## Background
We make and sell parts for radio-controlled model cars. Drivers of entry-level touring cars and buggies need an affordable standard-size steering servo, and we want to build one ourselves. We run our own moulding, small-gear and board assembly lines. The finest gear teeth that we have tools for are module 0.3. We plan 50,000 servos a year.

## Goals
- At 6 V: 0.64 N m stalled, 0.16 s per 60°, and no more than 7.8 W drawn.
- Hold 1 kg on a 20 mm horn lastingly, and bear a 32 N side pull at the shaft's end when stalled.
- At least 160° of commanded travel, with the true position known at switch-on.
- Less than 2° of lost motion at the horn.
- No more than 55 g with lead and plug.
- A factory cost of 6 euros or less.

## Constraints
- The servo drops into a plate opening of 41 x 20.7 mm with its lead attached. Four 4.5 mm fixing holes lie on 48 x 10 mm, centred on the opening.
- There is 32 mm of room below the plate's mounting face, 16 mm above it including the shaft, and 60 mm along it.
- The output axis stands upright on the long centre line, 10.1 mm from the centre of the holes.
- Horns have a 25-tooth, 5.9 mm spline and a 3 mm self-tapping screw, 8 mm long.
- The receiver supplies 4.8 to 6 V and 50 Hz pulses through a three-way plug at 2.54 mm pitch. It sits up to 130 mm away.
- The car is used in dust and damp air. No water resistance is claimed. A servo saver in the steering takes most of a crash.
- Owners must be able to reach the gears with a screwdriver.

# The design

**What the steering asks of the shaft**

1. **Load cases.** A stall gives 0.64 N m, which on a 20 mm horn is the 32 N side pull. The lasting load is 9.81 N x 0.02 m = 0.20 N m, about a third of a stall. So teeth, pins and stops are sized for the stall, and the motor's heat for the lasting load.

2. **Motor.** A brushed iron-core can motor, 17 mm across and 18 mm long, stalls at 3.7 mN m and 1.3 A, or 7.8 W at 6 V. A coreless motor would start faster, but the cost aim rules it out. With 3% lost in lead and bridge and a train that is 70% efficient, 0.64 N m needs 0.64 / (0.0037 x 0.97 x 0.70) = 255:1. Under the train's drag the motor runs at about 15,900 rpm, which gives 62.4 rpm at the horn, or 60° in 0.16 s.

**Folding 255:1 into a 40 mm body**

3. **Four stages on two fixed pins.** The stages are 50:9, 43:10, 32:9 and 27:9, or 254.8:1. The last wheel is 17.3 mm across and nearly fills the width, so that stage can give only 3:1. With three stages, the first two would each need about 9.2:1. An 83-tooth wheel is 25 mm across even at module 0.3, and the body is 20.2 mm wide. Four stages in a row fail too: their centres add up to 38.4 mm, and only 30.2 mm of case lies behind the output. So gears 1 and 3 share the middle pin, and gear 2 turns above the motor. Motor and output then stand 19.85 mm apart.

4. **A hood over the motor pinion.** Gear 2's axis lies only 0.4 mm from the motor's, so its pin can't stand in the deck. A hood on the deck covers the pinion and carries the pin, and gear 2 is hollowed like a bell to reach down round it.

5. **Sensor under the output.** A potentiometer on the output axis knows the position at switch-on. A sensor on the motor would see 254.8 turns for one of the horn and have to search for its zero.

**Teeth that bear a stall**

6. **Module grows with load.** The modules are 0.3, 0.35, 0.45 and 0.6. The last mesh carries 0.64 N m / 7.61 mm of base radius = 84 N. Root stress is estimated at up to 63 MPa with one pair of teeth bearing, and 1.5 times that, 94 MPa, in the notch. Damp glass-filled nylon stands about 105 MPa and acetal about 65, so gears 2, 3 and output are PA6-GF30. Gear 1 is acetal, which doesn't swell into the fine first mesh. Its small teeth pass about 11 N, or 58 MPa in the notch by the same estimate. Cut metal gears would be tougher, but the cost aim and the servo saver favour moulded ones.

7. **Backlash is least at the horn.** It is 0.08, 0.06, 0.04 and 0.03 mm from motor to output. Seen at the horn, the four add up to 0.37°, of which the last mesh gives 0.03 / 8.25 rad = 0.21°.

**Holding the output true**

8. **A ball bearing above, a bronze bush below.** They sit 8.4 mm apart. The side pull acts 12.9 mm above the bush and loads the bearing with 32 x 12.9 / 8.4 = 49 N; the mesh adds 12 N. The bush takes up to 90 N, or 90 / (8 x 1.75) = 6.4 MPa. Nylon running on a nylon boss would wear at that pressure. A second ball bearing would cost more.

9. **The sensor must not steer the shaft.** Its blade floats along a slot in the output gear, while four slim ribs grip its flats with 0.08 mm in all. Bearing and bush alone centre the gear, and the sensor has no lost motion.

10. **Stops.** A lug on the gear meets stops in the top case at 97° to each side, 7° past the commanded travel and 13° before the sensor's own ends. At a mean radius of 6.35 mm a stall puts 100 N on a stop, so each has a gusset.

**A case that opens at both ends**

11. **Three mouldings.** Motor, sensor and board enter the middle case from below, and the gears from above. The deck between them keeps motor and gears in line. The mouldings weigh about 15 g in PA6-GF30. The same walls in aluminium would weigh about 30 g and bring the servo to 63 g, over the limit.

12. **Screws.** Four 30 mm screws run from the base into the top case and clamp all three parts. They stand 35.6 mm apart along the case, so two 20 mm screws from above hold top and middle together beside the last mesh. Eight crush ribs on the middle case's lip centre the top case.

13. **Lead.** A rubber grommet is squeezed between cover and middle case. It stands 4.9 mm out of the end, but its top is only 5.7 mm above the base. Tilted by 8°, it passes the edge of a thin plate: 5.7 / sin 8° = 41 mm, while the body needs 40.2 / cos 8° = 40.6 mm.

14. **Board.** One 0.8 mm board lies in the cover, 1.2 mm above its floor. It has a small controller, a 3.3 V regulator and a bridge of four MOSFETs, all stock parts. Motor and sensor are soldered straight to it, so the lead has the only wires. The controller is to cut a stall back to a third after one second.

**Making**

- Case parts: injection moulded in PA6-GF30, with walls of about 1 to 2 mm and draft on most of the deep faces. The middle case is cored from both sides of its deck.
- Gears: injection moulded, each through three gates round its axis so that the wheel fills evenly and runs true. The core pins of the bores are lapped to size after the first shots.
- Pinion: turned from brass, reamed and hobbed.
- Bush: pressed, sintered bronze, sized in a die and oiled.
- Grommet: moulded in NBR. Label: die-cut PET film.
- Bought: motor, potentiometer, MR106 bearing, ground pins, screws, lead and plug.

**Assembly and service**

1. Press the pinion on the motor. Thread the grommet on the lead, and solder lead, motor and potentiometer to the board in a jig.
2. Put this unit into the middle case from below, and drive four M1.6 screws through the deck from above.
3. Lay the grommet in its notch and stand both pins in their sockets.
4. Load the controller's program and centre the sensor. Fit gear 1, bush, gear 2, output gear with its lug midway, and gear 3, all greased.
5. Push the bearing into the top case and fit both. Add cover, long screws, top screws and label.
6. Store neutral and both ends of travel, then test speed and current.

To reach the gears, the owner takes out all six case screws. The bearing slips off the shaft with the top case.

**Check against the brief**

- Torque and speed: reached on paper with no margin; to be tested, as both rest on the estimated losses. The 0.16 s holds at full speed; from rest, the 5 g rotor adds about 0.04 s. Unless the buyer counts from full speed, it takes a lighter rotor and also a lower ratio, with less loss in the train to keep the torque.
- Power: 7.8 W by the motor's rating, right at the limit; to be measured. At 4.8 V the regulator has 1.5 V in hand; running there is to be tested.
- Lasting 1 kg: 0.20 N m against an assumed 0.21 N m; heating by 7.8 / 9 = 0.9 W is to be worked out and tested.
- Side pull of 32 N: bearing and bush loads are worked out above; to be tested.
- Travel: 180° planned, with pulses of 0.5 to 2.5 ms; the usual 1 to 2 ms give only 90°, a miss against 160°. The buyer must confirm the wider pulses, or the program must stretch the usual ones. To be tested, as the controller's program is specified but still to be written.
- Position at switch-on: the potentiometer gives it; to be tested once the program reads it.
- Lost motion: estimated at up to 1.5° with the play of pins and bush; to be tested.
- Mass: met, 48 g of the 55 g allowed.
- Room: met, with 29 of 32 mm below the mounting face, 13.8 of 16 mm above and 54.4 of 60 mm along it.
- Opening, holes and output axis: met, with 0.8 and 0.5 mm of total clearance in the opening. Dropping it in with the lead attached is to be tested, as the tilt leaves only 0.4 mm even in a thin plate.
- Horn, plug and distance to the receiver: met, with a lead of about 150 mm. The shaft's hole is 7 mm deep, so the 8 mm screw needs at least 1 mm of horn under its head.
- Dust and damp: lips but no gaskets, so fine dust and damp can enter; to be tested. A shielded bearing and a varnished board aren't in the model yet, and should be.
- Access with a screwdriver: met.
- Cost: not costed; it has to be added up against 6 euros before release. Moulded gears, the iron-core motor and stock electronics serve it.

The weak spot is the teeth. At a stall they have about a tenth in hand, and less where tolerances set the shafts further apart. A hard knock that gets past the servo saver can break them. That stays open: the stress has to be worked out for heat and repeated stalls too, and wider or metal gears used if it's too high.

design.py (build123d, millimetres) builds the pieces and their assembly, and ends with product, the parts list, where each made piece names the folder of its shop programs. Its other words: bodies: what moves as one, the first standing still; joins: how the copies of a body hold; joints: a tree, each at 0 in the pose drawn; stops: copies that meet at the end of a range; couples: gears, screws, belts and cables; cables: drawn only; order: each copy with the way it comes from, and how far; show: about six seconds of the product at work; stands: false if it is held, hung or bolted down; mounted: what a wall, door or bench holds; part_of: the larger machine; yearly: how many are made in a year; spec: the ratings, loads, sizes and flows of such a product; drives: what moves each axis; tools: tool points with their payload; tolerances: datums, sizes and fits that matter, by piece. Part 1 of 2:

FILE: design.py
"""Standard-size RC servo: 0.64 N m and 0.16 s per 60 degrees at 6 V."""
import math

from build123d import *


# ---------------------------------------------------------------- case, outside
LENGTH, WIDTH, HEIGHT = 40.2, 20.2, 39.4
OUTPUT_FROM_END = 10
CORNER_R = 0.6
DRAFT = 0.5
WALL, FLOOR = 1.2, 1.0
EDGE_R, BOSS_EDGE_R, SEAM_BREAK, LEAD_IN = 0.3, 0.2, 0.15, 0.3
LOW_SEAM, HIGH_SEAM = 4.2, 26.6
TOP_LENGTH, TOP_WIDTH, TOP_WALL = 40.0, 20.0, 1.0  # follows the middle case's draft
SHOULDER_Z, SHOULDER_END_Z = 35.7, 33.6  # level over the output half, falling to the motor end
COVER_Z, COVER_WIDTH, COVER_ROUND_D, COVER_BLEND_R, COVER_DRAFT = 37.5, 18.0, 19.2, 3, 1
SLOPE_TOP_X, SLOPE_FOOT_X, SLOPE_FOOT_Z = -14.7, -19.5, 34.1
PANEL_WIDTH, PANEL_DEPTH, PANEL_BORDER, PANEL_R = 15.2, 0.3, 0.6, 0.5
PAD_X, PAD_LENGTH, PAD_WIDTH, PAD_Z = -7.5, 11.8, 17.0, 38.4
LABEL_LENGTH, LABEL_WIDTH, LABEL_R, LABEL_T, LABEL_PLAY = 10.4, 15.6, 1.2, 0.2, 0.1
BOSS_D, BOSS_Z, BOSS_STEP_D, SHAFT_HOLE_D = 13.2, 39.0, 11.4, 6.3
BOSS_RIBS, BOSS_RIB_T, BOSS_RIB_R, BOSS_RIB_HIGH, BOSS_RIB_LOW = 6, 0.9, 8.3, 38.7, 37.9
EAR_SPAN, EAR_WIDTH, EAR_Z, EAR_T, EAR_R = 54.4, 19.6, 29.0, 2.5, 1.8
MOUNT_PITCH_X, MOUNT_PITCH_Y, MOUNT_D, MOUNT_SLOT = 48.0, 10.0, 4.5, 2.6  # standard servo bay, holes 48 x 10
EAR_RIB_SPAN, EAR_RIB_T, EAR_RIB_H = 50.4, 1.2, 1.0
RELIEF_R, RELIEF_H, BOTTOM_DRAFT, BOTTOM_EDGE_R = 2.4, 1.3, 1, 0.5

# ---------------------------------------------------------------- screws
SCREW_D, SCREW_PITCH, PILOT_D, CLEAR_D = 2.0, 0.63, 1.65, 2.25
CASE_SCREW_X, CASE_SCREW_Y, CASE_SCREW_L, POST_R, CHANNEL_MOUTH_D = 17.8, 7.8, 30, 2.05, 2.6
TOP_SCREW_X, TOP_SCREW_Y, TOP_SCREW_Z, TOP_HEAD_D, TOP_HEAD_LAND = 3.1, 8.0, 37.9, 3.6, 0.2
TOP_SCREW_L = 20  # reaches bosses under the deck
TOP_SCREW_BOSS_Z = TOP_SCREW_Z - TOP_SCREW_L - 0.6
SCREW_BOSS_D, PILOT_BOSS_D = 3.6, 4.3  # round a clearance hole, and round a thread
CHEEK_T, CHEEK_DEPTH = 1.0, 1.1  # the ribs between which a top screw passes the gears
CHEEKS_W = CLEAR_D + 2 * CHEEK_T

# ---------------------------------------------------------------- gear train
# Each toothing is (module, teeth, profile shift, tip diameter, root diameter); 50/9 x 43/10 x 32/9 x 27/9 = 254.8 : 1.
PRESSURE_ANGLE = 20
MOTOR_CENTRES, PIN_CENTRES, OUTPUT_CENTRES = 8.85, 9.25, 11.0
BACKLASH_1, BACKLASH_2, BACKLASH_3, BACKLASH_4 = 0.08, 0.06, 0.04, 0.03  # least where it counts most at the horn


def involute(angle):
    return math.tan(angle) - angle


def wheel(pinion, teeth, centres, backlash, tip_d, root_d):
    """The toothing that runs with a pinion at that centre distance; its shift leaves the backlash."""
    module, pinion_teeth, pinion_shift = pinion[:3]
    alpha, mean_teeth = math.radians(PRESSURE_ANGLE), (pinion_teeth + teeth) / 2
    working = math.acos(module * mean_teeth * math.cos(alpha) / centres)
    shifts = mean_teeth * (involute(working) - involute(alpha) - backlash / 2 / centres) / math.tan(alpha)
    return module, teeth, shifts - pinion_shift, tip_d, root_d


MOTOR_PINION = (0.3, 9, 0.5, 3.55, 2.25)
PINION_1 = (0.35, 10, 0.35, 4.4, 2.85)
PINION_2 = (0.45, 9, 0.2, 5.15, 3.25)
PINION_3 = (0.6, 9, 0.3, 7.0, 4.35)
WHEEL_1 = wheel(MOTOR_PINION, 50, MOTOR_CENTRES, BACKLASH_1, 15.28, 13.9)
WHEEL_2 = wheel(PINION_1, 43, PIN_CENTRES, BACKLASH_2, 15.35, 13.85)
WHEEL_3 = wheel(PINION_2, 32, PIN_CENTRES, BACKLASH_3, 14.9, 13.05)
OUTPUT_WHEEL = wheel(PINION_3, 27, OUTPUT_CENTRES, BACKLASH_4, 17.3, 14.7)

OUTPUT_X = LENGTH / 2 - OUTPUT_FROM_END
MIDDLE_X = OUTPUT_X - OUTPUT_CENTRES
END_X = MIDDLE_X - PIN_CENTRES
MOTOR_X = MIDDLE_X - MOTOR_CENTRES
DECK_Z = 23.3
UNDER_DECK = DECK_Z - WALL
# Gears that overlap in plan lie 0.4 to 0.6 apart, and keep 0.25 when one of them floats by its end play.
GEAR_1_Z, WHEEL_1_FACE, GEAR_1_HUB_Z, THRUST_H = 23.7, 1.2, 24.1, 0.4
GEAR_2_Z, WHEEL_2_FACE = 25.4, 1.7
GEAR_3_Z, WHEEL_3_FACE, GEAR_3_HUB_Z = 27.7, 2.7, 34.0
OUTPUT_Z, OUTPUT_FACE = GEAR_3_Z, 4.7
GEAR_TOP, END_PLAY = 35.5, 0.25
PIN_D, PIN_PLAY, PIN_BOSS_D, END_BOSS_D = 1.5, 0.04, 3.4, 3.0  # the bores' core pins are lapped to size after the first shots
SEAT_PLAY, SOCKET_PLAY = 0.06, 0.02  # of the moulded seats of bearing and motor, and of the pins
CRUSH_R, CRUSH_GRIP, LIGHT_GRIP = 0.4, 0.04, 0.01  # the ribs that take up that play
MIDDLE_PIN_Z, MIDDLE_PIN_L = 22.1, 14.5  # 2 deep in the deck and 2.35 in the top case, whose socket takes 80 N at stall: 26 MPa
END_PIN_Z, END_PIN_L = 27.3, 10
HOOD_D, HOOD_BORE, HOOD_CEILING, HOOD_Z, HOOD_BOSS_Z, HOOD_CLEAR_R = 6.8, 4.6, 26.5, 27.6, 29.6, 7.85
BELL_BORE, BELL_D, BELL_CEILING, BELL_Z = 8.6, 10.6, 30.0, 31.2  # gear 2 reaches down round the hood
GEAR_3_POCKET_R = 2.6  # the top case's socket reaches down into it
DISH_R, DISH_DEPTH = 5.7, 1.0  # coring of the output gear
PINION_Z, PINION_FACE, PINION_GRIP = DECK_Z, 2.2, 0.02

# ---------------------------------------------------------------- output shaft
SPLINE_TEETH, SPLINE_D, SPLINE_ROOT_D, SPLINE_TOP = 25, 5.9, 5.5, 42.8  # 25T servo horn spline
HORN_HOLE_D, HORN_HOLE_DEPTH = 2.5, 7.0  # for the 3 mm self-tapping horn screw
BEARING_BORE, BEARING_D, BEARING_W, BEARING_Z, JOURNAL_PLAY = 6, 10, 2.5, 36.0, 0.04  # MR106
COLLAR_D, RACE_D = 6.6, 7.0  # the collar bears on the inner ring alone
BUSH_BORE, BUSH_D, BUSH_H, BUSH_Z, BUSH_PLAY, BUSH_BEVEL = 5, 8, 2.5, 27.4, 0.07, 0.15
DECK_BOSS_D, FLUTES, FLUTE_R, FLUTE_DEPTH = 6.0, 8, 1.0, 0.1  # the bush's spigot is fluted, so that its lands can give
DECK_RIBS, DECK_RIB_L = (-45, 0, 45), 9.2
LUG_W, LUG_R, LUG_H, STOP_T = 2.6, 7.3, 1.9, 1.2
STOP_R, STOP_GUSSET_L = 5.4, 2.0
TRAVEL, OVERTRAVEL = 90, 7  # the controller's travel to each side, and how far the stops lie beyond it; the sensor ends at 110
STOP_ANGLE = TRAVEL + OVERTRAVEL

# ---------------------------------------------------------------- motor, sensor, board and the lead's two ends
MOTOR_D, MOTOR_L, MOTOR_Z, MOTOR_SHAFT_D = 17, 18, 21.5, 1.5
REGISTER_PLAY, POCKET_PLAY = 0.02, 0.1  # a side: round a bush that locates, and round a body that only passes
NOSE_D, NOSE_H, TAIL_H = 5.0, 1.5, 1.5
FOOT_D, FOOT_H = 2, 0.5  # two feet of the motor's plastic end cap keep its can off the board
ARMATURE_D, ARMATURE_L, ARMATURE_DROP, COMMUTATOR_D = 11, 10, 3.5, 3.2
MOTOR_SCREW_PITCH, MOTOR_SCREW_D, MOTOR_SCREW_L, MOTOR_THREAD_L, MOTOR_CLEAR_D = 11, 1.6, 4, 2.8, 2.0
TAG_PITCH, TAG_W, TAG_T, TAG_L, TAG_HOLE_D = 11, 1.2, 0.3, 1.5, 1.5
POT_D, POT_H, POT_BUSH_D, POT_BUSH_H, POT_SCREW_PITCH = 13, 4.5, 4, 3, 10
POT_SHAFT_D, POT_BLADE_T, POT_BLADE_L, POT_SHAFT_TOP = 3, 1.6, 3.4, 33.0
POT_SLOT_L = 3.4  # the blade floats along its slot, so that only bearing and bush centre the output gear
BLADE_RIB_R = 0.2  # slim ribs, which crush under a light push; the width across them is held within 0.05
POT_LEG_Y, POT_LEG_PITCH, POT_LEG_D, POT_LEG_HOLE_D = 4.3, 2.5, 0.7, 1.0
POT_Z = MOTOR_Z
POT_BACK = POT_Z - POT_H
BOARD_LENGTH, BOARD_WIDTH, BOARD_T, BOARD_NOTCH_R, BOARD_HOLE_D = 35.4, 15.4, 0.8, 3.8, 5.4
BOARD_TOP = MOTOR_Z - MOTOR_L - FOOT_H
LEAD_PAD_X, LEAD_PAD_PITCH, LEAD_HOLE_D = 13.6, 2.0, 0.8
PARTITION_H = 9
LIP_T, COVER_LIP_T, LIP_H, LIP_PLAY, LIP_LEAD, LIP_CORNER, MOTOR_GAP = 1.0, 0.85, 1.1, 0.05, 0.2, 5.1, 7.6
LIP_LOW_H, LIP_LOW_L, WELL_CLEAR = 0.6, 8, 0.3  # where a wheel passes over or beside the lip
LIP_RIB_X, LIP_RIB_Y = 14.7, 4.6  # eight crush ribs on the lip set the top case on the middle case without play
CORE_D, CORE_PITCH = 1.2, 1.25
NECK_W, NECK_H, FLANGE_W, FLANGE_H, FLANGE_T, SLEEVE_L = 6.0, 3.6, 7.6, 4.0, 0.9, 4.0
NOTCH_W, NOTCH_H, NOTCH_DRAFT = 5.8, 3.2, 3  # squeezes the grommet's rubber by a sixth, onto the lead
LEAD_Z = 3.7  # the grommet's top lies at 5.7, so that the case tilts into the standard bay of 41 x 20.7
LEAD_RUN = [((36, 0.3, 4.4), 0), ((82, 0, 3.7), 0), ((143, -4, 1.4), -0.2)]  # how the 150 mm lead lies: a point, and its slope sideways
PLUG_X, PLUG_Y, SPLIT_L = 154, -26, 9  # the cores part from each other over the last length
PLUG_L, PLUG_W, PLUG_T, PLUG_PITCH = 14.5, 7.9, 2.7, 2.54  # JR receiver plug

CASE_SCREWS = [(sx * CASE_SCREW_X, sy * CASE_SCREW_Y) for sx in (-1, 1) for sy in (-1, 1)]
TOP_SCREWS = [(TOP_SCREW_X, sy * TOP_SCREW_Y) for sy in (-1, 1)]
MOTOR_SCREWS = [(MOTOR_X, sy * MOTOR_SCREW_PITCH / 2) for sy in (-1, 1)]
POT_SCREWS = [(OUTPUT_X, sy * POT_SCREW_PITCH / 2) for sy in (-1, 1)]
MOTOR_TAGS = [(MOTOR_X, sy * TAG_PITCH / 2) for sy in (-1, 1)]
POT_LEGS = [(OUTPUT_X + k * POT_LEG_PITCH, POT_LEG_Y) for k in (-1, 0, 1)]
LEAD_PADS = [(LEAD_PAD_X, k * LEAD_PAD_PITCH) for k in (-1, 0, 1)]
ON_FLOOR = (Align.CENTER, Align.CENTER, Align.MIN)
HANGING = (Align.CENTER, Align.CENTER, Align.MAX)


def up(z):
    """A level sketch plane whose features grow upward."""
    return Plane.XY.offset(z)


def down(z):
    """A level sketch plane whose features grow downward."""
    return Plane((0, 0, z), x_dir=(1, 0, 0), z_dir=(0, 0, -1))


def polar(r, angle):
    return r * math.cos(angle), r * math.sin(angle)


def radial(angle=0):
    """An upright sketch plane through the output axis."""
    return Plane((OUTPUT_X, 0, 0), x_dir=polar(1, angle), z_dir=polar(1, angle - math.pi / 2))


def toothing(module, teeth, shift, tip_d, root_d, gap_first=False):
    """Involute spur teeth with fully rounded roots. A tooth lies on +X, or a gap if gap_first."""
    alpha, step = math.radians(PRESSURE_ANGLE), 2 * math.pi / teeth
    base_r = module * teeth / 2 * math.cos(alpha)
    tip_r, root_r = tip_d / 2, root_d / 2

    def half(r):
        """Half the tooth's angle at that radius."""
        at_pitch = (math.pi / 2 + 2 * shift * math.tan(alpha)) / teeth
        return at_pitch + involute(alpha) - involute(math.acos(min(base_r / r, 1)))

    round_r = 0
    for _ in range(20):  # the root's round grows until it touches both flanks
        round_r = min(root_r + round_r, base_r) * (step / 2 - half(root_r + round_r))
    roll = math.sqrt(max((root_r + round_r) ** 2 - base_r ** 2, 0)) - round_r
    foot_r = math.hypot(base_r, roll) if roll > 0 else min(math.sqrt(root_r * (root_r + 2 * round_r)), base_r)
    start_r = max(base_r, foot_r)

    radii = [start_r + (tip_r - start_r) * (k / 4) ** 1.5 for k in range(5)]
    edges = []
    for k in range(teeth):
        mid = step * (k + gap_first / 2)
        for side in (-1, 1):
            edges.append(Edge.make_spline([polar(r, mid + side * half(r)) for r in radii]))
            if foot_r < base_r:
                edges.append(Edge.make_line(*(polar(r, mid + side * half(r)) for r in (foot_r, base_r))))
        edges.append(Edge.make_three_point_arc(*(polar(tip_r, mid + side * half(tip_r)) for side in (-1, 0, 1))))
        edges.append(Edge.make_three_point_arc(polar(foot_r, mid + half(foot_r)), polar(root_r, mid + step / 2),
                                               polar(foot_r, mid + step - half(foot_r))))
    return Face(Wire(edges))


def ribbed(d, play, grip):
    """A bore that centres a round part of diameter d on six crush ribs; grip is each rib's interference."""
    with BuildSketch() as seat:
        Circle((d + play) / 2)
        with PolarLocations(d / 2 + CRUSH_R - grip, 6):
            Circle(CRUSH_R, mode=Mode.SUBTRACT)
    return seat.sketch


def shoulder_profile(drop):
    """Side view of the top case up to its shoulder, lowered by drop."""
    end = LENGTH / 2
    with BuildSketch(Plane.XZ) as side:
        with BuildLine():
            Polyline((-end, SHOULDER_END_Z - drop), (-end, HIGH_SEAM), (end, HIGH_SEAM), (end, SHOULDER_Z - drop), (0, SHOULDER_Z - drop))
            TangentArc((0, SHOULDER_Z - drop), (-end, SHOULDER_END_Z - drop), tangent=(-1, 0))
        make_face()
    return side.sketch


def gear_cover(inset):
    """The raised cover, round about the shaft and sloping at the motor end; with an inset, the room in it."""
    foot_z, top_z = EAR_Z + EAR_T, COVER_Z - inset
    with BuildPart() as cover:
        with BuildSketch(up(foot_z)) as plan:
            with Locations((OUTPUT_X, 0)):
                Rectangle(OUTPUT_X - SLOPE_FOOT_X - inset, COVER_WIDTH - 2 * inset, align=(Align.MAX, Align.CENTER))
                Circle(COVER_ROUND_D / 2 - inset)
            fillet([v for v in plan.vertices() if 0 < v.X < OUTPUT_X], COVER_BLEND_R)
        extrude(amount=top_z - foot_z, taper=COVER_DRAFT)
        slope = Plane((SLOPE_TOP_X, 0, COVER_Z), z_dir=(SLOPE_FOOT_Z - COVER_Z, 0, SLOPE_TOP_X - SLOPE_FOOT_X))
        split(bisect_by=slope.offset(-inset), keep=Keep.BOTTOM)
        if not inset:
            fillet([e for e in cover.edges() if e.bounding_box().max.Z > top_z - 0.01], EDGE_R)
    return cover.part


def slope_panel():
    """The room of the shallow panel in the cover's slope."""
    rise = (COVER_Z - SLOPE_FOOT_Z) / (SLOPE_TOP_X - SLOPE_FOOT_X)
    with BuildPart() as panel:
        with BuildSketch(down(HEIGHT)), Locations(((SLOPE_FOOT_X + SLOPE_TOP_X) / 2, 0)):
            RectangleRounded(SLOPE_TOP_X - SLOPE_FOOT_X - 2 * PANEL_BORDER, PANEL_WIDTH, PANEL_R)
        extrude(amount=HEIGHT - EAR_Z)
        split(bisect_by=Plane((SLOPE_TOP_X, 0, COVER_Z - PANEL_DEPTH), z_dir=(-rise, 0, 1)), keep=Keep.TOP)
    return panel.part


def ears():
    """Both mounting ears as one plate, each hole slotted to the end."""
    with BuildPart() as plate:
        with BuildSketch(up(EAR_Z)) as plan:
            RectangleRounded(EAR_SPAN, EAR_WIDTH, EAR_R)
            with GridLocations(MOUNT_PITCH_X, MOUNT_PITCH_Y, 2, 2):
                Circle(MOUNT_D / 2, mode=Mode.SUBTRACT)
            with GridLocations(EAR_SPAN, MOUNT_PITCH_Y, 2, 2):
                Rectangle(EAR_SPAN - MOUNT_PITCH_X, MOUNT_SLOT, mode=Mode.SUBTRACT)
            fillet([v for v in plan.vertices() if abs(abs(v.Y) - MOUNT_PITCH_Y / 2) < MOUNT_SLOT / 2 + 0.01], EDGE_R)
        extrude(amount=EAR_T)
        draft(plate.faces().sort_by(Axis.Z)[1:-1], up(EAR_Z), 2 * DRAFT)
    return plate.part


def gear_room():
    """The inside of the top case, with its corner posts, the cheeks of the top screws and the stops left standing."""
    low, ceiling = OUTPUT_Z + OUTPUT_FACE + 0.3, COVER_Z - WALL
    with BuildPart() as headroom:
        extrude(shoulder_profile(WALL), amount=WIDTH / 2, both=True)
        add(gear_cover(WALL))
    with BuildPart() as room:
        with BuildSketch(up(HIGH_SEAM)) as plan:
            Rectangle(TOP_LENGTH - 2 * TOP_WALL, TOP_WIDTH - 2 * TOP_WALL)
            with Locations(*CASE_SCREWS):
                Circle(POST_R, mode=Mode.SUBTRACT)
            with Locations((TOP_SCREW_X, 0)), GridLocations(0, TOP_WIDTH - 2 * TOP_WALL, 1, 2):
                Rectangle(CHEEKS_W, 2 * CHEEK_DEPTH, mode=Mode.SUBTRACT)
            fillet(plan.vertices(), EDGE_R)
        extrude(amount=HEIGHT - HIGH_SEAM)
        draft(room.faces().sort_by(Axis.Z)[1:-1], up(HIGH_SEAM), DRAFT)
        add(headroom.part, mode=Mode.INTERSECT)
        for side in (-1, 1):  # the stops hang from the ceiling between side wall and gusset; each bears the 100 N of a stall
            lug = radial(side * math.radians(STOP_ANGLE))
            with BuildSketch(lug.offset(-side * LUG_W / 2)), Locations((STOP_R, low)):
                Rectangle(WIDTH / 2, HEIGHT - low, align=(Align.MIN, Align.MIN))
            extrude(amount=-side * STOP_T, mode=Mode.SUBTRACT)
            with BuildSketch(radial(side * math.radians(STOP_ANGLE + 90)).offset(side * STOP_R)):
                back = LUG_W / 2 + STOP_T
                Polygon((back, low), (back + STOP_GUSSET_L, ceiling), (back, ceiling), align=None)
            extrude(amount=side * STOP_T, mode=Mode.SUBTRACT)
    return room.part


def make_top_case():
    ceiling, ear_top = COVER_Z - WALL, EAR_Z + EAR_T
    with BuildPart() as case:
        # Body, with its curved shoulder
        with BuildSketch(up(HIGH_SEAM)):
            RectangleRounded(TOP_LENGTH, TOP_WIDTH, CORNER_R)
        extrude(amount=HEIGHT - HIGH_SEAM, taper=DRAFT)
        extrude(shoulder_profile(0), amount=WIDTH, both=True, mode=Mode.INTERSECT)
        shoulder = [e for e in case.edges() if e.bounding_box().min.Z > ear_top]
        fillet([e for e in shoulder if math.hypot(e.center().X, e.center().Y) > 1], EDGE_R)

        # Ears: four slotted holes, and a rib on each ear
        add(ears())
        with BuildSketch(up(ear_top)):
            SlotOverall(EAR_RIB_SPAN, EAR_RIB_T)
        extrude(amount=EAR_RIB_H, taper=COVER_DRAFT)
        rib_tops = case.faces().filter_by(Plane.XY).filter_by_position(Axis.Z, ear_top + EAR_RIB_H - 0.01, ear_top + EAR_RIB_H + 0.01)
        fillet([e for e in rib_tops.edges() if abs(e.center().X) > LENGTH / 2], EDGE_R)

        # Gear cover, with the sunk panel in its slope, the label's pad and the screw bosses
        add(gear_cover(0))
        add(slope_panel(), mode=Mode.SUBTRACT)
        with BuildSketch(up(COVER_Z - EDGE_R)), Locations((PAD_X, 0)):
            RectangleRounded(PAD_LENGTH, PAD_WIDTH, EDGE_R)
        extrude(amount=PAD_Z - COVER_Z + EDGE_R, taper=COVER_DRAFT)
        with BuildSketch(down(PAD_Z)), Locations((PAD_X, 0)):
            RectangleRounded(LABEL_LENGTH + 2 * LABEL_PLAY, LABEL_WIDTH + 2 * LABEL_PLAY, LABEL_R + LABEL_PLAY)
        extrude(amount=LABEL_T, mode=Mode.SUBTRACT)
        with BuildSketch(up(SHOULDER_Z - 0.5)), Locations(*TOP_SCREWS):
            Circle(SCREW_BOSS_D / 2)
        extrude(amount=COVER_Z - SHOULDER_Z + 0.5, taper=DRAFT)

        # Stepped boss with its sloping, round-ended ribs
        with BuildSketch(up(COVER_Z)), Locations((OUTPUT_X, 0)), PolarLocations(BOSS_RIB_R / 2 + BOSS_STEP_D / 4, BOSS_RIBS):
            SlotOverall(BOSS_RIB_R - BOSS_STEP_D / 2, BOSS_RIB_T)
        extrude(amount=BOSS_RIB_HIGH - COVER_Z)
        with BuildSketch(radial()):
            Polygon((BOSS_STEP_D / 2 + 0.2, BOSS_RIB_HIGH), (BOSS_RIB_R + 0.1, BOSS_RIB_LOW), (BOSS_RIB_R + 0.1, HEIGHT), (BOSS_STEP_D / 2 + 0.2, HEIGHT), align=None)
        revolve(axis=Axis((OUTPUT_X, 0, 0), (0, 0, 1)), mode=Mode.SUBTRACT)
        for d, z in ((BOSS_D, BOSS_Z), (BOSS_STEP_D, HEIGHT)):
            with BuildSketch(up(COVER_Z)), Locations((OUTPUT_X, 0)):
                Circle(d / 2)
            extrude(amount=z - COVER_Z, taper=COVER_DRAFT)
            fillet(case.edges().group_by(Axis.Z)[-1], BOSS_EDGE_R)

        # Inside: bearing seat, pin sockets, stops and screw holes
        add(gear_room(), mode=Mode.SUBTRACT)
        with BuildSketch(down(ceiling)):
            with Locations((OUTPUT_X, 0)):
                Circle(BEARING_D / 2 + WALL)
            with Locations(*TOP_SCREWS):
                Circle(SCREW_BOSS_D / 2 + 0.1)
            Rectangle(LENGTH, COVER_WIDTH - WALL, mode=Mode.INTERSECT)  # the screws' pads end within the cover's walls
        extrude(amount=ceiling - BEARING_Z)
        seat_r, seat_top = BEARING_D / 2, BEARING_Z + BEARING_W
        extrude(Pos(OUTPUT_X, 0, BEARING_Z) * ribbed(BEARING_D, SEAT_PLAY, CRUSH_GRIP), amount=BEARING_W, mode=Mode.SUBTRACT)
        with BuildSketch(radial()):  # lead-in, relief over the inner ring, and the shaft's hole
            Polygon((0, BEARING_Z), (seat_r + LEAD_IN, BEARING_Z), (seat_r - 0.7, BEARING_Z + LEAD_IN + 0.7), (seat_r - 0.7, seat_top + 0.1),
                    (SHAFT_HOLE_D / 2, seat_top + 0.1), (SHAFT_HOLE_D / 2, HEIGHT), (0, HEIGHT), align=None)
        revolve(axis=Axis((OUTPUT_X, 0, 0), (0, 0, 1)), mode=Mode.SUBTRACT)
        for x, boss_d, hub, pin_top in ((MIDDLE_X, PIN_BOSS_D, GEAR_3_HUB_Z, MIDDLE_PIN_Z + MIDDLE_PIN_L), (END_X, END_BOSS_D, GEAR_TOP, END_PIN_Z + END_PIN_L)):
            mouth = hub + END_PLAY
            with BuildSketch(up(mouth)), Locations((x, 0)):
                Circle(boss_d / 2)
            extrude(amount=ceiling - mouth, taper=-10)
            extrude(Pos(x, 0, mouth) * ribbed(PIN_D, SOCKET_PLAY, LIGHT_GRIP), amount=pin_top + 0.1 - mouth, mode=Mode.SUBTRACT)
            with Locations((x, 0, mouth)):
                Cone(PIN_D / 2 + 0.2, PIN_D / 2 - 0.1, LEAD_IN, align=ON_FLOOR, mode=Mode.SUBTRACT)
        for x, y in CASE_SCREWS:  # each post is cored up to the wall above it
            with Locations(down(HIGH_SEAM)), Locations((x, y)):
                CounterSinkHole(PILOT_D / 2, SCREW_D / 2 + 0.1, (SHOULDER_Z if x > 0 else SHOULDER_END_Z + 0.4) - WALL - HIGH_SEAM, 90)
        with BuildSketch(up(HIGH_SEAM)), Locations(*TOP_SCREWS):
            Circle(CLEAR_D / 2 + 0.05)
        extrude(amount=COVER_Z - HIGH_SEAM, taper=DRAFT, mode=Mode.SUBTRACT)
        with Locations(up(TOP_SCREW_Z - TOP_HEAD_LAND)), Locations(*TOP_SCREWS):
            Cone(SCREW_D / 2, TOP_HEAD_D / 2, (TOP_HEAD_D - SCREW_D) / 2, align=HANGING, mode=Mode.SUBTRACT)
    return case.part


def make_middle_case():
    lip_x, lip_y = (size / 2 - TOP_WALL - LIP_PLAY for size in (TOP_LENGTH, TOP_WIDTH))
    with BuildPart() as case:
        with BuildSketch(up(LOW_SEAM)):
            RectangleRounded(LENGTH, WIDTH, CORNER_R)
        extrude(amount=HIGH_SEAM - LOW_SEAM, taper=DRAFT)
        chamfer(case.edges().group_by(Axis.Z)[-1], SEAM_BREAK)

        # Locating lip and gear well
        with BuildSketch(up(HIGH_SEAM)):
            Rectangle(2 * lip_x, 2 * lip_y)
            with Locations(*CASE_SCREWS):
                Rectangle(LIP_CORNER, LIP_CORNER, mode=Mode.SUBTRACT)
            with Locations(*TOP_SCREWS):
                Rectangle(CHEEKS_W + 1, CHEEKS_W, mode=Mode.SUBTRACT)
        extrude(amount=LIP_H)
        chamfer([e for e in case.edges().group_by(Axis.Z)[-1] if abs(e.center().X) > lip_x - 0.01 or abs(e.center().Y) > lip_y - 0.01], LIP_LEAD)
        proud = LIP_PLAY + LIGHT_GRIP - CRUSH_R
        for pitch_x, pitch_y in ((2 * LIP_RIB_X, 2 * (lip_y + proud)), (2 * (lip_x + proud), 2 * LIP_RIB_Y)):
            with Locations((0, 0, HIGH_SEAM)), GridLocations(pitch_x, pitch_y, 2, 2):
                Cylinder(CRUSH_R, LIP_H - LIP_LEAD - LEAD_IN, align=ON_FLOOR)
                with Locations((0, 0, LIP_H - LIP_LEAD - LEAD_IN)):
                    Cone(CRUSH_R, CRUSH_R / 2, LEAD_IN, align=ON_FLOOR)
        with BuildSketch(up(HIGH_SEAM + LIP_LOW_H)):
            Rectangle(LENGTH, LIP_LOW_L)
            with Locations((OUTPUT_X + LIP_LOW_L / 2, 0)):
                Rectangle(OUTPUT_X + LIP_LOW_L / 2 - TOP_SCREW_X, WIDTH, align=(Align.MAX, Align.CENTER))
        extrude(amount=LIP_H, mode=Mode.SUBTRACT)
        with BuildSketch(up(DECK_Z)):
            Rectangle(2 * (lip_x - LIP_T), 2 * (lip_y - LIP_T))
            with Locations(*TOP_SCREWS):
                Circle(CLEAR_D / 2)
            with Locations(*CASE_SCREWS):
                Circle(POST_R, mode=Mode.SUBTRACT)
        extrude(amount=HIGH_SEAM - DECK_Z, mode=Mode.SUBTRACT)
        with BuildSketch(up(HIGH_SEAM)):
            Rectangle(2 * (lip_x - LIP_T), 2 * (lip_y - LIP_T))
        extrude(amount=LIP_H, mode=Mode.SUBTRACT)
        with Locations((END_X, 0, DECK_Z)):
            Cylinder(WHEEL_2[3] / 2 + WELL_CLEAR, HEIGHT - DECK_Z, align=ON_FLOOR, mode=Mode.SUBTRACT)
        with Locations((OUTPUT_X, 0, HIGH_SEAM + LIP_LOW_H)):
            Cylinder(OUTPUT_WHEEL[3] / 2 + WELL_CLEAR, LIP_H, align=ON_FLOOR, mode=Mode.SUBTRACT)

        # Room under the deck, between four screw columns
        with BuildSketch(up(LOW_SEAM)) as room:
            Rectangle(LENGTH - 2 * WALL, WIDTH - 2 * WALL)
            with Locations(*CASE_SCREWS):
                Circle(POST_R + 0.1, mode=Mode.SUBTRACT)
            fillet(room.vertices(), 0.4)
        extrude(amount=UNDER_DECK - LOW_SEAM, taper=DRAFT, mode=Mode.SUBTRACT)
        with BuildSketch(up(LOW_SEAM)), Locations(*CASE_SCREWS):
            Circle(CHANNEL_MOUTH_D / 2)
        extrude(amount=HIGH_SEAM - LOW_SEAM, taper=DRAFT, mode=Mode.SUBTRACT)

        # Partition of the motor's pocket, and pads for the faces of motor and sensor
        with BuildSketch(down(UNDER_DECK)), Locations((MOTOR_X + MOTOR_D / 2 + POCKET_PLAY + WALL / 2, 0)):
            Rectangle(WALL, WIDTH - WALL)
        extrude(amount=PARTITION_H, taper=DRAFT)
        with BuildSketch(down(UNDER_DECK)):
            for x, pitch in ((MOTOR_X, MOTOR_SCREW_PITCH), (OUTPUT_X, POT_SCREW_PITCH)):
                with Locations((x, 0)):
                    Circle(HOOD_D / 2)
                    SlotCenterToCenter(pitch, SCREW_BOSS_D, rotation=90)
            with Locations((MIDDLE_X, 0)):
                Circle(PIN_BOSS_D / 2)
        extrude(amount=UNDER_DECK - MOTOR_Z)

        # Bosses for the top screws
        with BuildSketch(down(UNDER_DECK)):
            with Locations(*TOP_SCREWS):
                Circle(PILOT_BOSS_D / 2)
            Rectangle(LENGTH, WIDTH - WALL, mode=Mode.INTERSECT)
        extrude(amount=UNDER_DECK - TOP_SCREW_BOSS_Z, taper=DRAFT)

        # On the deck: the hood over the pinion, which carries the end pin
        with BuildSketch(up(DECK_Z)):
            with Locations((MOTOR_X, 0)):
                Circle(HOOD_D / 2)
            with Locations((MIDDLE_X, 0)):
                Circle(HOOD_CLEAR_R, mode=Mode.SUBTRACT)
        extrude(amount=HOOD_Z - DECK_Z)
        with BuildSketch(up(HOOD_Z)):
            with Locations((END_X, 0)):
                Circle(PIN_BOSS_D / 2 + 0.2)
            with Locations((MIDDLE_X, 0)):
                Circle(HOOD_CLEAR_R, mode=Mode.SUBTRACT)
        extrude(amount=HOOD_BOSS_Z - HOOD_Z)
        with BuildSketch(up(DECK_Z)), Locations((MOTOR_X, 0)):
            Circle(HOOD_BORE / 2)
        extrude(amount=HOOD_CEILING - DECK_Z, taper=DRAFT, mode=Mode.SUBTRACT)

        # The middle pin's boss, and the ribbed hollow boss under the output gear
        with BuildSketch(up(DECK_Z)), Locations((MIDDLE_X, 0)):
            Circle(PIN_BOSS_D / 2)
        extrude(amount=GEAR_1_HUB_Z - DECK_Z)
        with BuildSketch(up(DECK_Z)), Locations((OUTPUT_X, 0)):
            for angle in DECK_RIBS:
                Rectangle(DECK_RIB_L, TOP_WALL, rotation=angle, align=(Align.MIN, Align.CENTER))
        extrude(amount=2 * WALL, taper=DRAFT)
        with Locations((OUTPUT_X, 0, DECK_Z)):
            Cone(DECK_BOSS_D / 2 + 0.05, DECK_BOSS_D / 2, BUSH_Z - DECK_Z, align=ON_FLOOR)
        spigot_r, spigot_top = BUSH_BORE / 2, BUSH_Z + BUSH_H - END_PLAY
        with BuildSketch(up(BUSH_Z)), Locations((OUTPUT_X, 0)):
            Circle(spigot_r + CRUSH_GRIP)
            with PolarLocations(spigot_r + FLUTE_R - FLUTE_DEPTH, FLUTES):
                Circle(FLUTE_R, mode=Mode.SUBTRACT)
        extrude(amount=spigot_top - BUSH_Z)
        with BuildSketch(radial()):  # lead-in for the bush
            Polygon((spigot_r - 0.2, spigot_top), (spigot_r + 0.2, spigot_top - 2 * LEAD_IN), (spigot_r + 0.2, spigot_top), align=None)
        revolve(axis=Axis((OUTPUT_X, 0, 0), (0, 0, 1)), mode=Mode.SUBTRACT)

        # Holes
        with Locations(down(POT_Z)), Locations((OUTPUT_X, 0)):
            CounterBoreHole(POT_SHAFT_D / 2 + 0.15, POT_BUSH_D / 2 + REGISTER_PLAY, POT_BUSH_H + 0.2, spigot_top - POT_Z)
        extrude(Pos(MOTOR_X, 0, MOTOR_Z) * ribbed(NOSE_D, SEAT_PLAY, LIGHT_GRIP), amount=DECK_Z - MOTOR_Z, mode=Mode.SUBTRACT)
        for x, d in ((MOTOR_X, NOSE_D), (OUTPUT_X, POT_BUSH_D)):
            with Locations((x, 0, MOTOR_Z)):
                Cone(d / 2 + LEAD_IN, d / 2 - 0.1, LEAD_IN + 0.1, align=ON_FLOOR, mode=Mode.SUBTRACT)
        for x, mouth, floor in ((MIDDLE_X, GEAR_1_HUB_Z, MIDDLE_PIN_Z), (END_X, HOOD_BOSS_Z, END_PIN_Z)):
            extrude(Pos(x, 0, floor) * ribbed(PIN_D, SOCKET_PLAY, LIGHT_GRIP), amount=mouth - floor, mode=Mode.SUBTRACT)
            with Locations((x, 0, mouth)):
                Cone(PIN_D / 2 - 0.1, PIN_D / 2 + 0.1, LEAD_IN, align=HANGING, mode=Mode.SUBTRACT)
        with Locations(up(DECK_Z)), Locations(*MOTOR_SCREWS, *POT_SCREWS):
            Cylinder(MOTOR_CLEAR_D / 2, DECK_Z - MOTOR_Z, align=HANGING, mode=Mode.SUBTRACT)
        with BuildSketch(down(DECK_Z)), Locations(*TOP_SCREWS):
            Circle(PILOT_D / 2 + 0.03)
        extrude(amount=DECK_Z - TOP_SCREW_BOSS_Z, taper=DRAFT, mode=Mode.SUBTRACT)

        # Upper part of the notch for the grommet
        with BuildSketch(up(LOW_SEAM)), Locations((LENGTH / 2 - WALL / 2, 0)):
            Rectangle(2 * WALL, NOTCH_W)
        extrude(amount=LEAD_Z + NOTCH_H / 2 - LOW_SEAM, taper=NOTCH_DRAFT, mode=Mode.SUBTRACT)
    return case.part


def make_bottom_cover():
    lip_x, lip_y = (size / 2 - WALL - LIP_PLAY for size in (LENGTH, WIDTH))
    with BuildPart() as cover:
        with BuildSketch(down(LOW_SEAM)):
            RectangleRounded(LENGTH, WIDTH, CORNER_R)
        extrude(amount=LOW_SEAM, taper=BOTTOM_DRAFT)
        fillet(cover.edges().group_by(Axis.Z)[0], BOTTOM_EDGE_R)
        chamfer(cover.edges().group_by(Axis.Z)[-1], SEAM_BREAK)

        # Corners relieved for the screw heads
        with BuildSketch(), GridLocations(2 * (CASE_SCREW_X + RELIEF_R), 2 * (CASE_SCREW_Y + RELIEF_R), 2, 2):
            RectangleRounded(4 * RELIEF_R, 4 * RELIEF_R, RELIEF_R - 0.2)
        extrude(amount=RELIEF_H, taper=BOTTOM_DRAFT, mode=Mode.SUBTRACT)
        seats = cover.faces().filter_by(Plane.XY).filter_by_position(Axis.Z, RELIEF_H - 0.01, RELIEF_H + 0.01)
        fillet([e for e in seats.edges() if abs(e.center().X) > LENGTH / 2 - EDGE_R or abs(e.center().Y) > WIDTH / 2 - EDGE_R], EDGE_R)

        # Lip, parted for columns, motor and grommet
        with BuildSketch(up(LOW_SEAM)):
            Rectangle(2 * lip_x, 2 * lip_y)
            with Locations(*CASE_SCREWS):
                Rectangle(LIP_CORNER, LIP_CORNER, mode=Mode.SUBTRACT)
            with Locations((MOTOR_X, 0)):
                Rectangle(MOTOR_GAP, WIDTH, mode=Mode.SUBTRACT)
            with GridLocations(2 * lip_x, 0, 2, 1):
                Rectangle(3, FLANGE_W + 0.4, mode=Mode.SUBTRACT)
        extrude(amount=LIP_H)
        chamfer([e for e in cover.edges().group_by(Axis.Z)[-1] if abs(e.center().X) > lip_x - 0.01 or abs(e.center().Y) > lip_y - 0.01], LIP_LEAD)

        # Room for the board and its parts
        for floor, top, column_r in ((FLOOR, RELIEF_H + WALL, RELIEF_R + TOP_WALL), (RELIEF_H + WALL, LOW_SEAM, POST_R + 0.1), (LOW_SEAM, LOW_SEAM + LIP_H, 0)):
            with BuildSketch(up(floor)):
                Rectangle(2 * (lip_x - COVER_LIP_T), 2 * (lip_y - COVER_LIP_T))
                if column_r:
                    with Locations(*CASE_SCREWS):
                        Circle(column_r, mode=Mode.SUBTRACT)
            extrude(amount=top - floor, mode=Mode.SUBTRACT)
        fillet(cover.faces().filter_by(Plane.XY).filter_by_position(Axis.Z, FLOOR - 0.01, FLOOR + 0.01).edges(), EDGE_R)
        with Locations(*CASE_SCREWS):
            Cylinder(CLEAR_D / 2, LOW_SEAM, align=ON_FLOOR, mode=Mode.SUBTRACT)

        # Room for the motor's end and the grommet's flange, and the lower part of the grommet's notch
        with BuildSketch(up(BOARD_TOP)), Locations((MOTOR_X, 0)):
            Circle(MOTOR_D / 2 + 3 * POCKET_PLAY)
        extrude(amount=LOW_SEAM - BOARD_TOP, mode=Mode.SUBTRACT)
        notch_floor = LEAD_Z - NOTCH_H / 2
        with BuildSketch(down(LOW_SEAM)), Locations((LENGTH / 2 - WALL, 0)):
            Rectangle(2 * FLANGE_T, FLANGE_W + 0.4, align=(Align.MAX, Align.CENTER))
        extrude(amount=LOW_SEAM - notch_floor + LEAD_IN, taper=BOTTOM_DRAFT, mode=Mode.SUBTRACT)
        with BuildSketch(down(LOW_SEAM)), Locations((LENGTH / 2 - WALL / 2, 0)):
            Rectangle(2 * WALL, NOTCH_W)
        extrude(amount=LOW_SEAM - notch_floor, taper=NOTCH_DRAFT, mode=Mode.SUBTRACT)
    return cover.part


def pin_bore(length):
    """The running bore of a double gear, from z = 0 up, with a lead-in at its lower end."""
    r = (PIN_D + PIN_PLAY) / 2
    with BuildSketch(Plane.XZ) as bore:
        Polygon((0, 0), (r + 0.15, 0), (r, LEAD_IN), (r, length), (0, length), align=None)
    return bore.sketch


def make_first_gear():
    hub, top = GEAR_1_HUB_Z - GEAR_1_Z, GEAR_3_Z - GEAR_1_Z
    with BuildPart() as gear:
        extrude(toothing(*WHEEL_1, gap_first=True), amount=WHEEL_1_FACE, dir=(0, 0, 1))
        extrude(toothing(*PINION_1, gap_first=True), amount=top - THRUST_H, dir=(0, 0, 1))
        Cylinder(PINION_1[4] / 2 - 0.05, top, align=ON_FLOOR)  # the collar on which gear 3 runs
        Cone(PIN_BOSS_D / 2 + 0.5, PIN_BOSS_D / 2 + 0.25, hub, align=ON_FLOOR, mode=Mode.SUBTRACT)
        revolve(Pos(0, 0, hub) * pin_bore(top - hub), Axis.Z, mode=Mode.SUBTRACT)
    return gear.part


def make_second_gear():
    hub, ceiling, roof, top = (z - GEAR_2_Z for z in (HOOD_BOSS_Z, BELL_CEILING, BELL_Z, GEAR_TOP))
    with BuildPart() as gear:
        extrude(toothing(*WHEEL_2), amount=WHEEL_2_FACE, dir=(0, 0, 1))
        with BuildSketch(up(WHEEL_2_FACE)):
            Circle(BELL_D / 2)
        extrude(amount=roof - WHEEL_2_FACE, taper=2)
        fillet(gear.edges().group_by(Axis.Z)[-1], 0.8)
        extrude(Pos(0, 0, roof) * toothing(*PINION_2), amount=top - roof, dir=(0, 0, 1))
        with BuildSketch(Plane.XZ) as hollow:
            Polygon((0, 0), (BELL_BORE / 2, 0), (BELL_BORE / 2 - 0.15, ceiling), (PIN_BOSS_D / 2, ceiling), (PIN_BOSS_D / 2, hub), (0, hub), align=None)
            fillet(hollow.vertices().group_by(Axis.Y)[-1], EDGE_R)
        revolve(axis=Axis.Z, mode=Mode.SUBTRACT)
        revolve(Pos(0, 0, hub) * pin_bore(top - hub), Axis.Z, mode=Mode.SUBTRACT)
    return gear.part


def make_third_gear():
    hub, top = GEAR_3_HUB_Z - GEAR_3_Z, GEAR_TOP - GEAR_3_Z
    with BuildPart() as gear:
        extrude(toothing(*PINION_3), amount=top - WHEEL_3_FACE, dir=(0, 0, 1))
        extrude(Pos(0, 0, top - WHEEL_3_FACE) * toothing(*WHEEL_3, gap_first=True), amount=WHEEL_3_FACE, dir=(0, 0, 1))
        with BuildSketch(down(top)):
            Circle(GEAR_3_POCKET_R)
        extrude(amount=top - hub, taper=10, mode=Mode.SUBTRACT)
        fillet(gear.edges().filter_by(GeomType.CIRCLE).filter_by_position(Axis.Z, hub - 0.01, hub + 0.01), EDGE_R)
        revolve(pin_bore(hub), Axis.Z, mode=Mode.SUBTRACT)
    return gear.part


def make_output_gear():
    collar, top = BEARING_Z - OUTPUT_Z, SPLINE_TOP - OUTPUT_Z
    journal, recess = collar + BEARING_W, BUSH_Z + BUSH_H + END_PLAY - OUTPUT_Z
    journal_r, recess_r = (BEARING_BORE - JOURNAL_PLAY) / 2, (BUSH_D + BUSH_PLAY) / 2
    with BuildPart() as gear:
        # Spline, with a lead-in for the horn
        step = math.pi / SPLINE_TEETH
        flank_r = (SPLINE_D + SPLINE_ROOT_D) / 4
        with BuildSketch(up(journal)):
            with BuildLine():
                for k in range(2 * SPLINE_TEETH):  # round crests and round roots in turn
                    ThreePointArc(polar(flank_r, step * (k - 0.5)), polar((SPLINE_D, SPLINE_ROOT_D)[k % 2] / 2, step * k), polar(flank_r, step * (k + 0.5)))
            make_face()
        extrude(amount=top - journal)
        with BuildSketch(Plane.XZ):
            Polygon((SPLINE_ROOT_D / 2 - 0.1, top), (SPLINE_D / 2 + 0.1, top - 0.45), (SPLINE_D / 2 + 0.1, top), align=None)
        revolve(axis=Axis.Z, mode=Mode.SUBTRACT)

        # Dished wheel, collar, journal and stop lug
        web = OUTPUT_FACE - DISH_DEPTH
        extrude(toothing(*OUTPUT_WHEEL), amount=OUTPUT_FACE, dir=(0, 0, 1))
        with BuildSketch(Plane.XZ):
            Polygon((0, OUTPUT_FACE), (COLLAR_D / 2 + 0.05, OUTPUT_FACE), (COLLAR_D / 2, collar), (journal_r, collar), (journal_r, journal - 0.2),
                    (SPLINE_D / 2 + 0.01, journal), (0, journal), align=None)
        revolve(axis=Axis.Z)
        with BuildSketch(Plane.XZ) as dish:
            Polygon((COLLAR_D / 2 + 0.05, OUTPUT_FACE), (COLLAR_D / 2 + 0.1, web), (DISH_R - 0.2, web), (DISH_R, OUTPUT_FACE), align=None)
            fillet(dish.vertices().group_by(Axis.Y)[0], EDGE_R)
        revolve(axis=Axis.Z, mode=Mode.SUBTRACT)
        with BuildSketch(up(web)):
            Rectangle(LUG_R, LUG_W, align=(Align.MIN, Align.CENTER))
            Circle(LUG_R, mode=Mode.INTERSECT)
        extrude(amount=DISH_DEPTH + LUG_H)

        # From below: recess for the bush, and the slot for the sensor's blade
        with BuildSketch(Plane.XZ):
            Polygon((0, 0), (recess_r + LEAD_IN, 0), (recess_r, LEAD_IN), (recess_r, recess), (0, recess), align=None)
        revolve(axis=Axis.Z, mode=Mode.SUBTRACT)
        with BuildSketch(up(recess)):
            RectangleRounded(POT_BLADE_T + 2 * POCKET_PLAY, POT_SLOT_L, EDGE_R)
            with GridLocations(POT_BLADE_T + 2 * (BLADE_RIB_R - CRUSH_GRIP), POT_SHAFT_D / 2, 2, 2):
                Circle(BLADE_RIB_R, mode=Mode.SUBTRACT)  # two ribs on each flat leave the sensor no lost motion
        extrude(amount=POT_SHAFT_TOP + END_PLAY + 0.3 - OUTPUT_Z - recess, mode=Mode.SUBTRACT)
        with Locations((0, 0, top)):
            CounterSinkHole(HORN_HOLE_D / 2, HORN_HOLE_D / 2 + 0.25, HORN_HOLE_DEPTH, 90)
    return gear.part


def make_pinion():
    with BuildPart() as pinion:
        extrude(toothing(*MOTOR_PINION), amount=PINION_FACE, dir=(0, 0, 1))
        Cylinder((MOTOR_SHAFT_D - PINION_GRIP) / 2, PINION_FACE, align=ON_FLOOR, mode=Mode.SUBTRACT)
    return pinion.part


def make_lower_bush():
    land = bevel = BUSH_BEVEL  # the chamfers end in a flat, so that the punches have no feather edge
    inner, outer = BUSH_BORE / 2, BUSH_D / 2
    lower = [(inner, bevel), (inner + land, bevel), (inner + land + bevel, 0), (outer - land - bevel, 0), (outer - land, bevel), (outer, bevel)]
    with BuildPart() as bush:
        with BuildSketch(Plane.XZ):
            Polygon(*lower, *[(r, BUSH_H - z) for r, z in lower[::-1]], align=None)
        revolve(axis=Axis.Z)
    return bush.part


def make_grommet():
    with BuildPart() as grommet:
        with BuildSketch(Plane.YZ):
            RectangleRounded(NECK_W, NECK_H, 0.5)
        extrude(amount=-WALL)
        with BuildSketch(Plane.YZ.offset(-WALL)):
            RectangleRounded(FLANGE_W, NOTCH_H, 0.5)
        extrude(amount=-FLANGE_T)
        with BuildSketch(Plane.YZ):
            RectangleRounded(FLANGE_W, FLANGE_H, 0.8)
        extrude(amount=FLANGE_T)
        with BuildSketch(Plane.YZ.offset(FLANGE_T)):
            RectangleRounded(NECK_W + 0.4, NECK_H + 0.2, 1.2)
        extrude(amount=SLEEVE_L, taper=5)
        with BuildSketch(Plane.YZ):
            SlotCenterToCenter(2 * CORE_PITCH, CORE_D)
        extrude(amount=2 * SLEEVE_L, both=True, mode=Mode.SUBTRACT)
    return grommet.part


def make_control_board():
    with BuildPart() as board:
        with BuildSketch():
            Rectangle(BOARD_LENGTH, BOARD_WIDTH)
            with GridLocations(BOARD_LENGTH, BOARD_WIDTH, 2, 2):
                Circle(BOARD_NOTCH_R, mode=Mode.SUBTRACT)
            for places, d in (([(MOTOR_X, 0)], BOARD_HOLE_D), (MOTOR_TAGS, TAG_HOLE_D), (POT_LEGS, POT_LEG_HOLE_D), (LEAD_PADS, LEAD_HOLE_D)):
                with Locations(*places):
                    Circle(d / 2, mode=Mode.SUBTRACT)
        extrude(amount=BOARD_T)
    return board.part


def make_label():
    with BuildPart() as label:
        with BuildSketch():
            RectangleRounded(LABEL_LENGTH, LABEL_WIDTH, LABEL_R)
        extrude(amount=LABEL_T)
    return label.part


# ---------------------------------------------------------------- bought parts
def make_motor():  # can, end cap, feet and tags; the origin is the middle of its face
    with BuildPart() as motor:
        Cylinder(MOTOR_D / 2, MOTOR_L, align=HANGING)
        fillet(motor.edges().group_by(Axis.Z)[-1], 0.8)
        Cylinder(NOSE_D / 2, NOSE_H, align=ON_FLOOR)
        chamfer(motor.edges().group_by(Axis.Z)[-1], LEAD_IN)
        with Locations((0, 0, -MOTOR_L)):
            Cylinder(NOSE_D / 2, TAIL_H, align=HANGING)
            with GridLocations(0, TAG_PITCH, 1, 2):
                Box(TAG_W, TAG_T, FOOT_H + TAG_L, align=HANGING)
            with GridLocations(TAG_PITCH, 0, 2, 1):
                Cylinder(FOOT_D / 2, FOOT_H, align=HANGING)
        with Locations((0, 0, NOSE_H)):
            Cylinder(MOTOR_SHAFT_D / 2 + 0.03, NOSE_H + MOTOR_L + TAIL_H, align=HANGING, mode=Mode.SUBTRACT)
        with Locations((0, 0, 0.2 - ARMATURE_DROP)):
            Cylinder(ARMATURE_D / 2 + 0.3, MOTOR_L - ARMATURE_DROP - 1.3, align=HANGING, mode=Mode.SUBTRACT)
        with GridLocations(0, MOTOR_SCREW_PITCH, 1, 2):
            Cylinder(MOTOR_SCREW_D / 2, MOTOR_THREAD_L, align=HANGING, mode=Mode.SUBTRACT)
    return motor.part


def make_motor_rotor():  # shaft, armature and commutator
    with BuildPart() as rotor:
        with Locations((0, 0, -MOTOR_L - 0.4)):
            Cylinder(MOTOR_SHAFT_D / 2, MOTOR_L + 0.4 + PINION_Z + PINION_FACE - MOTOR_Z, align=ON_FLOOR)
        chamfer(rotor.edges().filter_by(GeomType.CIRCLE), 0.15)
        with Locations((0, 0, -ARMATURE_DROP)):
            Cylinder(ARMATURE_D / 2, ARMATURE_L, align=HANGING)
            Cylinder(COMMUTATOR_D / 2, MOTOR_L - ARMATURE_DROP - 1.7, align=HANGING)
    return rotor.part

def make_potentiometer():  # the origin is the middle of its face
    with BuildPart() as pot:
        Cylinder(POT_D / 2, POT_H, align=HANGING)
        chamfer(pot.edges().group_by(Axis.Z)[-1], LEAD_IN)
        Cylinder(POT_BUSH_D / 2, POT_BUSH_H, align=ON_FLOOR)
        chamfer(pot.edges().group_by(Axis.Z)[-1], LEAD_IN)
        with Locations(*[(x - OUTPUT_X, y, -POT_H) for x, y in POT_LEGS]):
            Cylinder(POT_LEG_D / 2, POT_BACK - BOARD_TOP + TAG_L, align=HANGING)
        with Locations((0, 0, POT_BUSH_H)):
            Cylinder(POT_SHAFT_D / 2 + 0.03, POT_BUSH_H + POT_H - 1, align=HANGING, mode=Mode.SUBTRACT)
        with GridLocations(0, POT_SCREW_PITCH, 1, 2):
            Cylinder(MOTOR_SCREW_D / 2, MOTOR_THREAD_L, align=HANGING, mode=Mode.SUBTRACT)
    return pot.part


def make_potentiometer_shaft():
    with BuildPart() as shaft:
        with Locations((0, 0, 1.05 - POT_H)):
            Cylinder(POT_SHAFT_D / 2, POT_SHAFT_TOP - POT_BACK - 1.05, align=ON_FLOOR)
        with Locations((0, 0, POT_SHAFT_TOP - POT_Z)), GridLocations(POT_BLADE_T + POT_SHAFT_D, 0, 2, 1):
            Box(POT_SHAFT_D, POT_SHAFT_D, POT_BLADE_L, align=HANGING, mode=Mode.SUBTRACT)
        chamfer(shaft.edges().group_by(Axis.Z)[-1], LEAD_IN)
    return shaft.part


def ring(bore, outside, width):
    with BuildPart() as part:
        with BuildSketch():
            Circle(outside / 2)
            Circle(bore / 2, mode=Mode.SUBTRACT)
        extrude(amount=width)
        chamfer([e for e in part.edges().filter_by(GeomType.CIRCLE) if round(2 * e.radius, 2) in (BEARING_BORE, BEARING_D)], 0.1)
    return part.part


def make_bearing_inner_ring():
    return ring(BEARING_BORE, RACE_D, BEARING_W)


def make_bearing_outer_ring():  # with its balls and cage
    return ring(RACE_D + 0.1, BEARING_D, BEARING_W)


def ground_pin(length):
    with BuildPart() as pin:
        Cylinder(PIN_D / 2, length, align=ON_FLOOR)
        chamfer(pin.edges().filter_by(GeomType.CIRCLE), 0.12)
    return pin.part


def make_middle_pin():
    return ground_pin(MIDDLE_PIN_L)


def make_end_pin():
    return ground_pin(END_PIN_L)


def screw(profile, recess):
    """A cross-recessed screw from its half outline, which starts on the axis at the top of the head."""
    top = profile[0][1]
    with BuildPart() as part:
        with BuildSketch(Plane.XZ):
            Polygon(*profile, align=None)
        revolve(axis=Axis.Z)
        for plane in (Plane.XZ, Plane.YZ):
            with BuildSketch(plane), Locations((0, top)):
                Trapezoid(recess, recess / 2.2, 55, rotation=180, align=(Align.CENTER, Align.MIN))
            extrude(amount=recess / 9, both=True, mode=Mode.SUBTRACT)
    return part.part


def make_top_screw():
    r, head = SCREW_D / 2, TOP_HEAD_D / 2
    return screw([(0, 0), (head, 0), (head, -TOP_HEAD_LAND), (r, r - head - TOP_HEAD_LAND), (r, 1 - TOP_SCREW_L), (0.5, -TOP_SCREW_L), (0, -TOP_SCREW_L)], 2.3)


def make_case_screw():
    r = SCREW_D / 2
    return screw([(0, 1.2), (1.5, 1.2), (1.9, 0.9), (1.9, 0), (r, 0), (r, 0.5 - CASE_SCREW_L), (0.6, -CASE_SCREW_L), (0, -CASE_SCREW_L)], 2.2)


def make_motor_screw():
    r = MOTOR_SCREW_D / 2
    return screw([(0, 1.3), (1, 1.3), (1.6, 0.58), (1.6, 0), (r, 0), (r, 0.2 - MOTOR_SCREW_L), (0.6, -MOTOR_SCREW_L), (0, -MOTOR_SCREW_L)], 1.7)


def make_sensor_screw():  # the same as the motor's
    return make_motor_screw()


def make_plug():  # three sockets in a housing keyed by two bevels; the lead enters at y = 0
    with BuildPart() as plug:
        with BuildSketch(Plane.XZ) as section:
            Rectangle(PLUG_W, PLUG_T, align=(Align.CENTER, Align.MIN))
            chamfer(section.vertices().group_by(Axis.Y)[-1], 0.6)
        extrude(amount=PLUG_L)
        with Locations((0, 0, PLUG_T / 2)), GridLocations(PLUG_PITCH, 0, 3, 1):
            Box(1.6, 3, 1.6, align=(Align.CENTER, Align.MAX, Align.CENTER), mode=Mode.SUBTRACT)
        with Locations((0, -PLUG_L, PLUG_T / 2)), GridLocations(PLUG_PITCH, 0, 3, 1):
            Box(0.9, 6, 0.9, align=(Align.CENTER, Align.MIN, Align.CENTER), mode=Mode.SUBTRACT)
    return plug.part


if __name__ == "__main__":
    case_screw, top_screw, motor_screw, sensor_screw = make_case_screw(), make_top_screw(), make_motor_screw(), make_sensor_screw()
    assembly = Compound(children=[
        Location((0, 0, 0)) * make_middle_case(),  # Middle case-1
        Location((0, 0, 0)) * make_top_case(),  # Top case-1
        Location((0, 0, 0)) * make_bottom_cover(),  # Bottom cover-1
        Location((PAD_X, 0, PAD_Z - LABEL_T)) * make_label(),  # Label-1
        Location((MOTOR_X, 0, MOTOR_Z)) * make_motor(),  # Motor-1
        Location((MOTOR_X, 0, MOTOR_Z)) * make_motor_rotor(),  # Motor rotor-1
        Location((MOTOR_X, 0, PINION_Z)) * make_pinion(),  # Pinion-1
        Location((MIDDLE_X, 0, MIDDLE_PIN_Z)) * make_middle_pin(),  # Middle pin-1
        Location((END_X, 0, END_PIN_Z)) * make_end_pin(),  # End pin-1
        Location((MIDDLE_X, 0, GEAR_1_Z)) * make_first_gear(),  # First gear-1
        Location((END_X, 0, GEAR_2_Z)) * make_second_gear(),  # Second gear-1
        Location((MIDDLE_X, 0, GEAR_3_Z)) * make_third_gear(),  # Third gear-1
        Location((OUTPUT_X, 0, OUTPUT_Z)) * make_output_gear(),  # Output gear-1
        Location((OUTPUT_X, 0, BUSH_Z)) * make_lower_bush(),  # Lower bush-1
        Location((OUTPUT_X, 0, BEARING_Z)) * make_bearing_inner_ring(),  # Bearing inner ring-1
        Location((OUTPUT_X, 0, BEARING_Z)) * make_bearing_outer_ring(),  # Bearing outer ring-1
        Location((OUTPUT_X, 0, POT_Z)) * make_potentiometer(),  # Potentiometer-1
        Location((OUTPUT_X, 0, POT_Z)) * make_potentiometer_shaft(),  # Potentiometer shaft-1
        Location((0, 0, BOARD_TOP - BOARD_T)) * make_control_board(),  # Control board-1
        Location((LENGTH / 2, 0, LEAD_Z)) * make_grommet(),  # Grommet-1
        Location((PLUG_X, PLUG_Y, 0)) * make_plug(),  # Plug-1
        *[Location((x, y, DECK_Z)) * motor_screw for x, y in MOTOR_SCREWS],  # Motor screw
        *[Location((x, y, DECK_Z)) * sensor_screw for x, y in POT_SCREWS],  # Sensor screw
        *[Location((x, y, RELIEF_H), (180, 0, 0)) * case_screw for x, y in CASE_SCREWS],  # Case screw
        *[Location((x, y, TOP_SCREW_Z)) * top_screw for x, y in TOP_SCREWS],  # Top screw
    ])


def core(k, colour):
    """One core of the flat lead, from its hole in the board through the grommet to the plug."""
    y, low = k * CORE_PITCH, PLUG_T / 2
    return {"d": CORE_D, "finish": f"{colour} plastic", "through": [
        ["case", [*LEAD_PADS[k + 1], BOARD_TOP], [1, 0, 1]],
        ["case", [LENGTH / 2 - WALL - FLANGE_T, y, LEAD_Z], [1, 0, 0]],
        ["case", [LENGTH / 2 + FLANGE_T + SLEEVE_L, y, LEAD_Z], [1, 0, 0]],
        *[["case", [x - slope * y, side + y, z], [1, slope, -0.03]] for (x, side, z), slope in LEAD_RUN],
        ["case", [PLUG_X + y, PLUG_Y + SPLIT_L, low], [0, -1, 0]],
        ["case", [PLUG_X + k * PLUG_PITCH, PLUG_Y, low], [0, -1, 0]]]}


def hinge(name, x, z, **more):
    return {"name": name, "type": "hinge", "on": "case", "moves": name, "at": [x, 0, z], "axis": [0, 0, 1], **more}


def put(copies, way, travel):
    return {"put": copies, "from": [0, 0, way], "travel": travel}


def face_threads(screws):
    """The two tapped holes in the face of motor or sensor."""
    return [{"male": False, "d": MOTOR_SCREW_D, "pitch": 0.35, "from": [0, y, 0], "to": [0, y, -MOTOR_THREAD_L]} for _, y in screws]


def on_bore(x, d, z):
    """A point on a ribbed bore's wall, between two ribs."""
    return [x, d / 2, z]


def running_bore(top):
    """What a double gear's drawing holds: its bore, square to the thrust face at the bore's top."""
    return {"datums": [[PIN_D / 2 + 0.4, 0, top]], "features": [{"at": [0, 0, top - 1], "d": PIN_D + PIN_PLAY, "size": [-0.02, 0.045]}]}
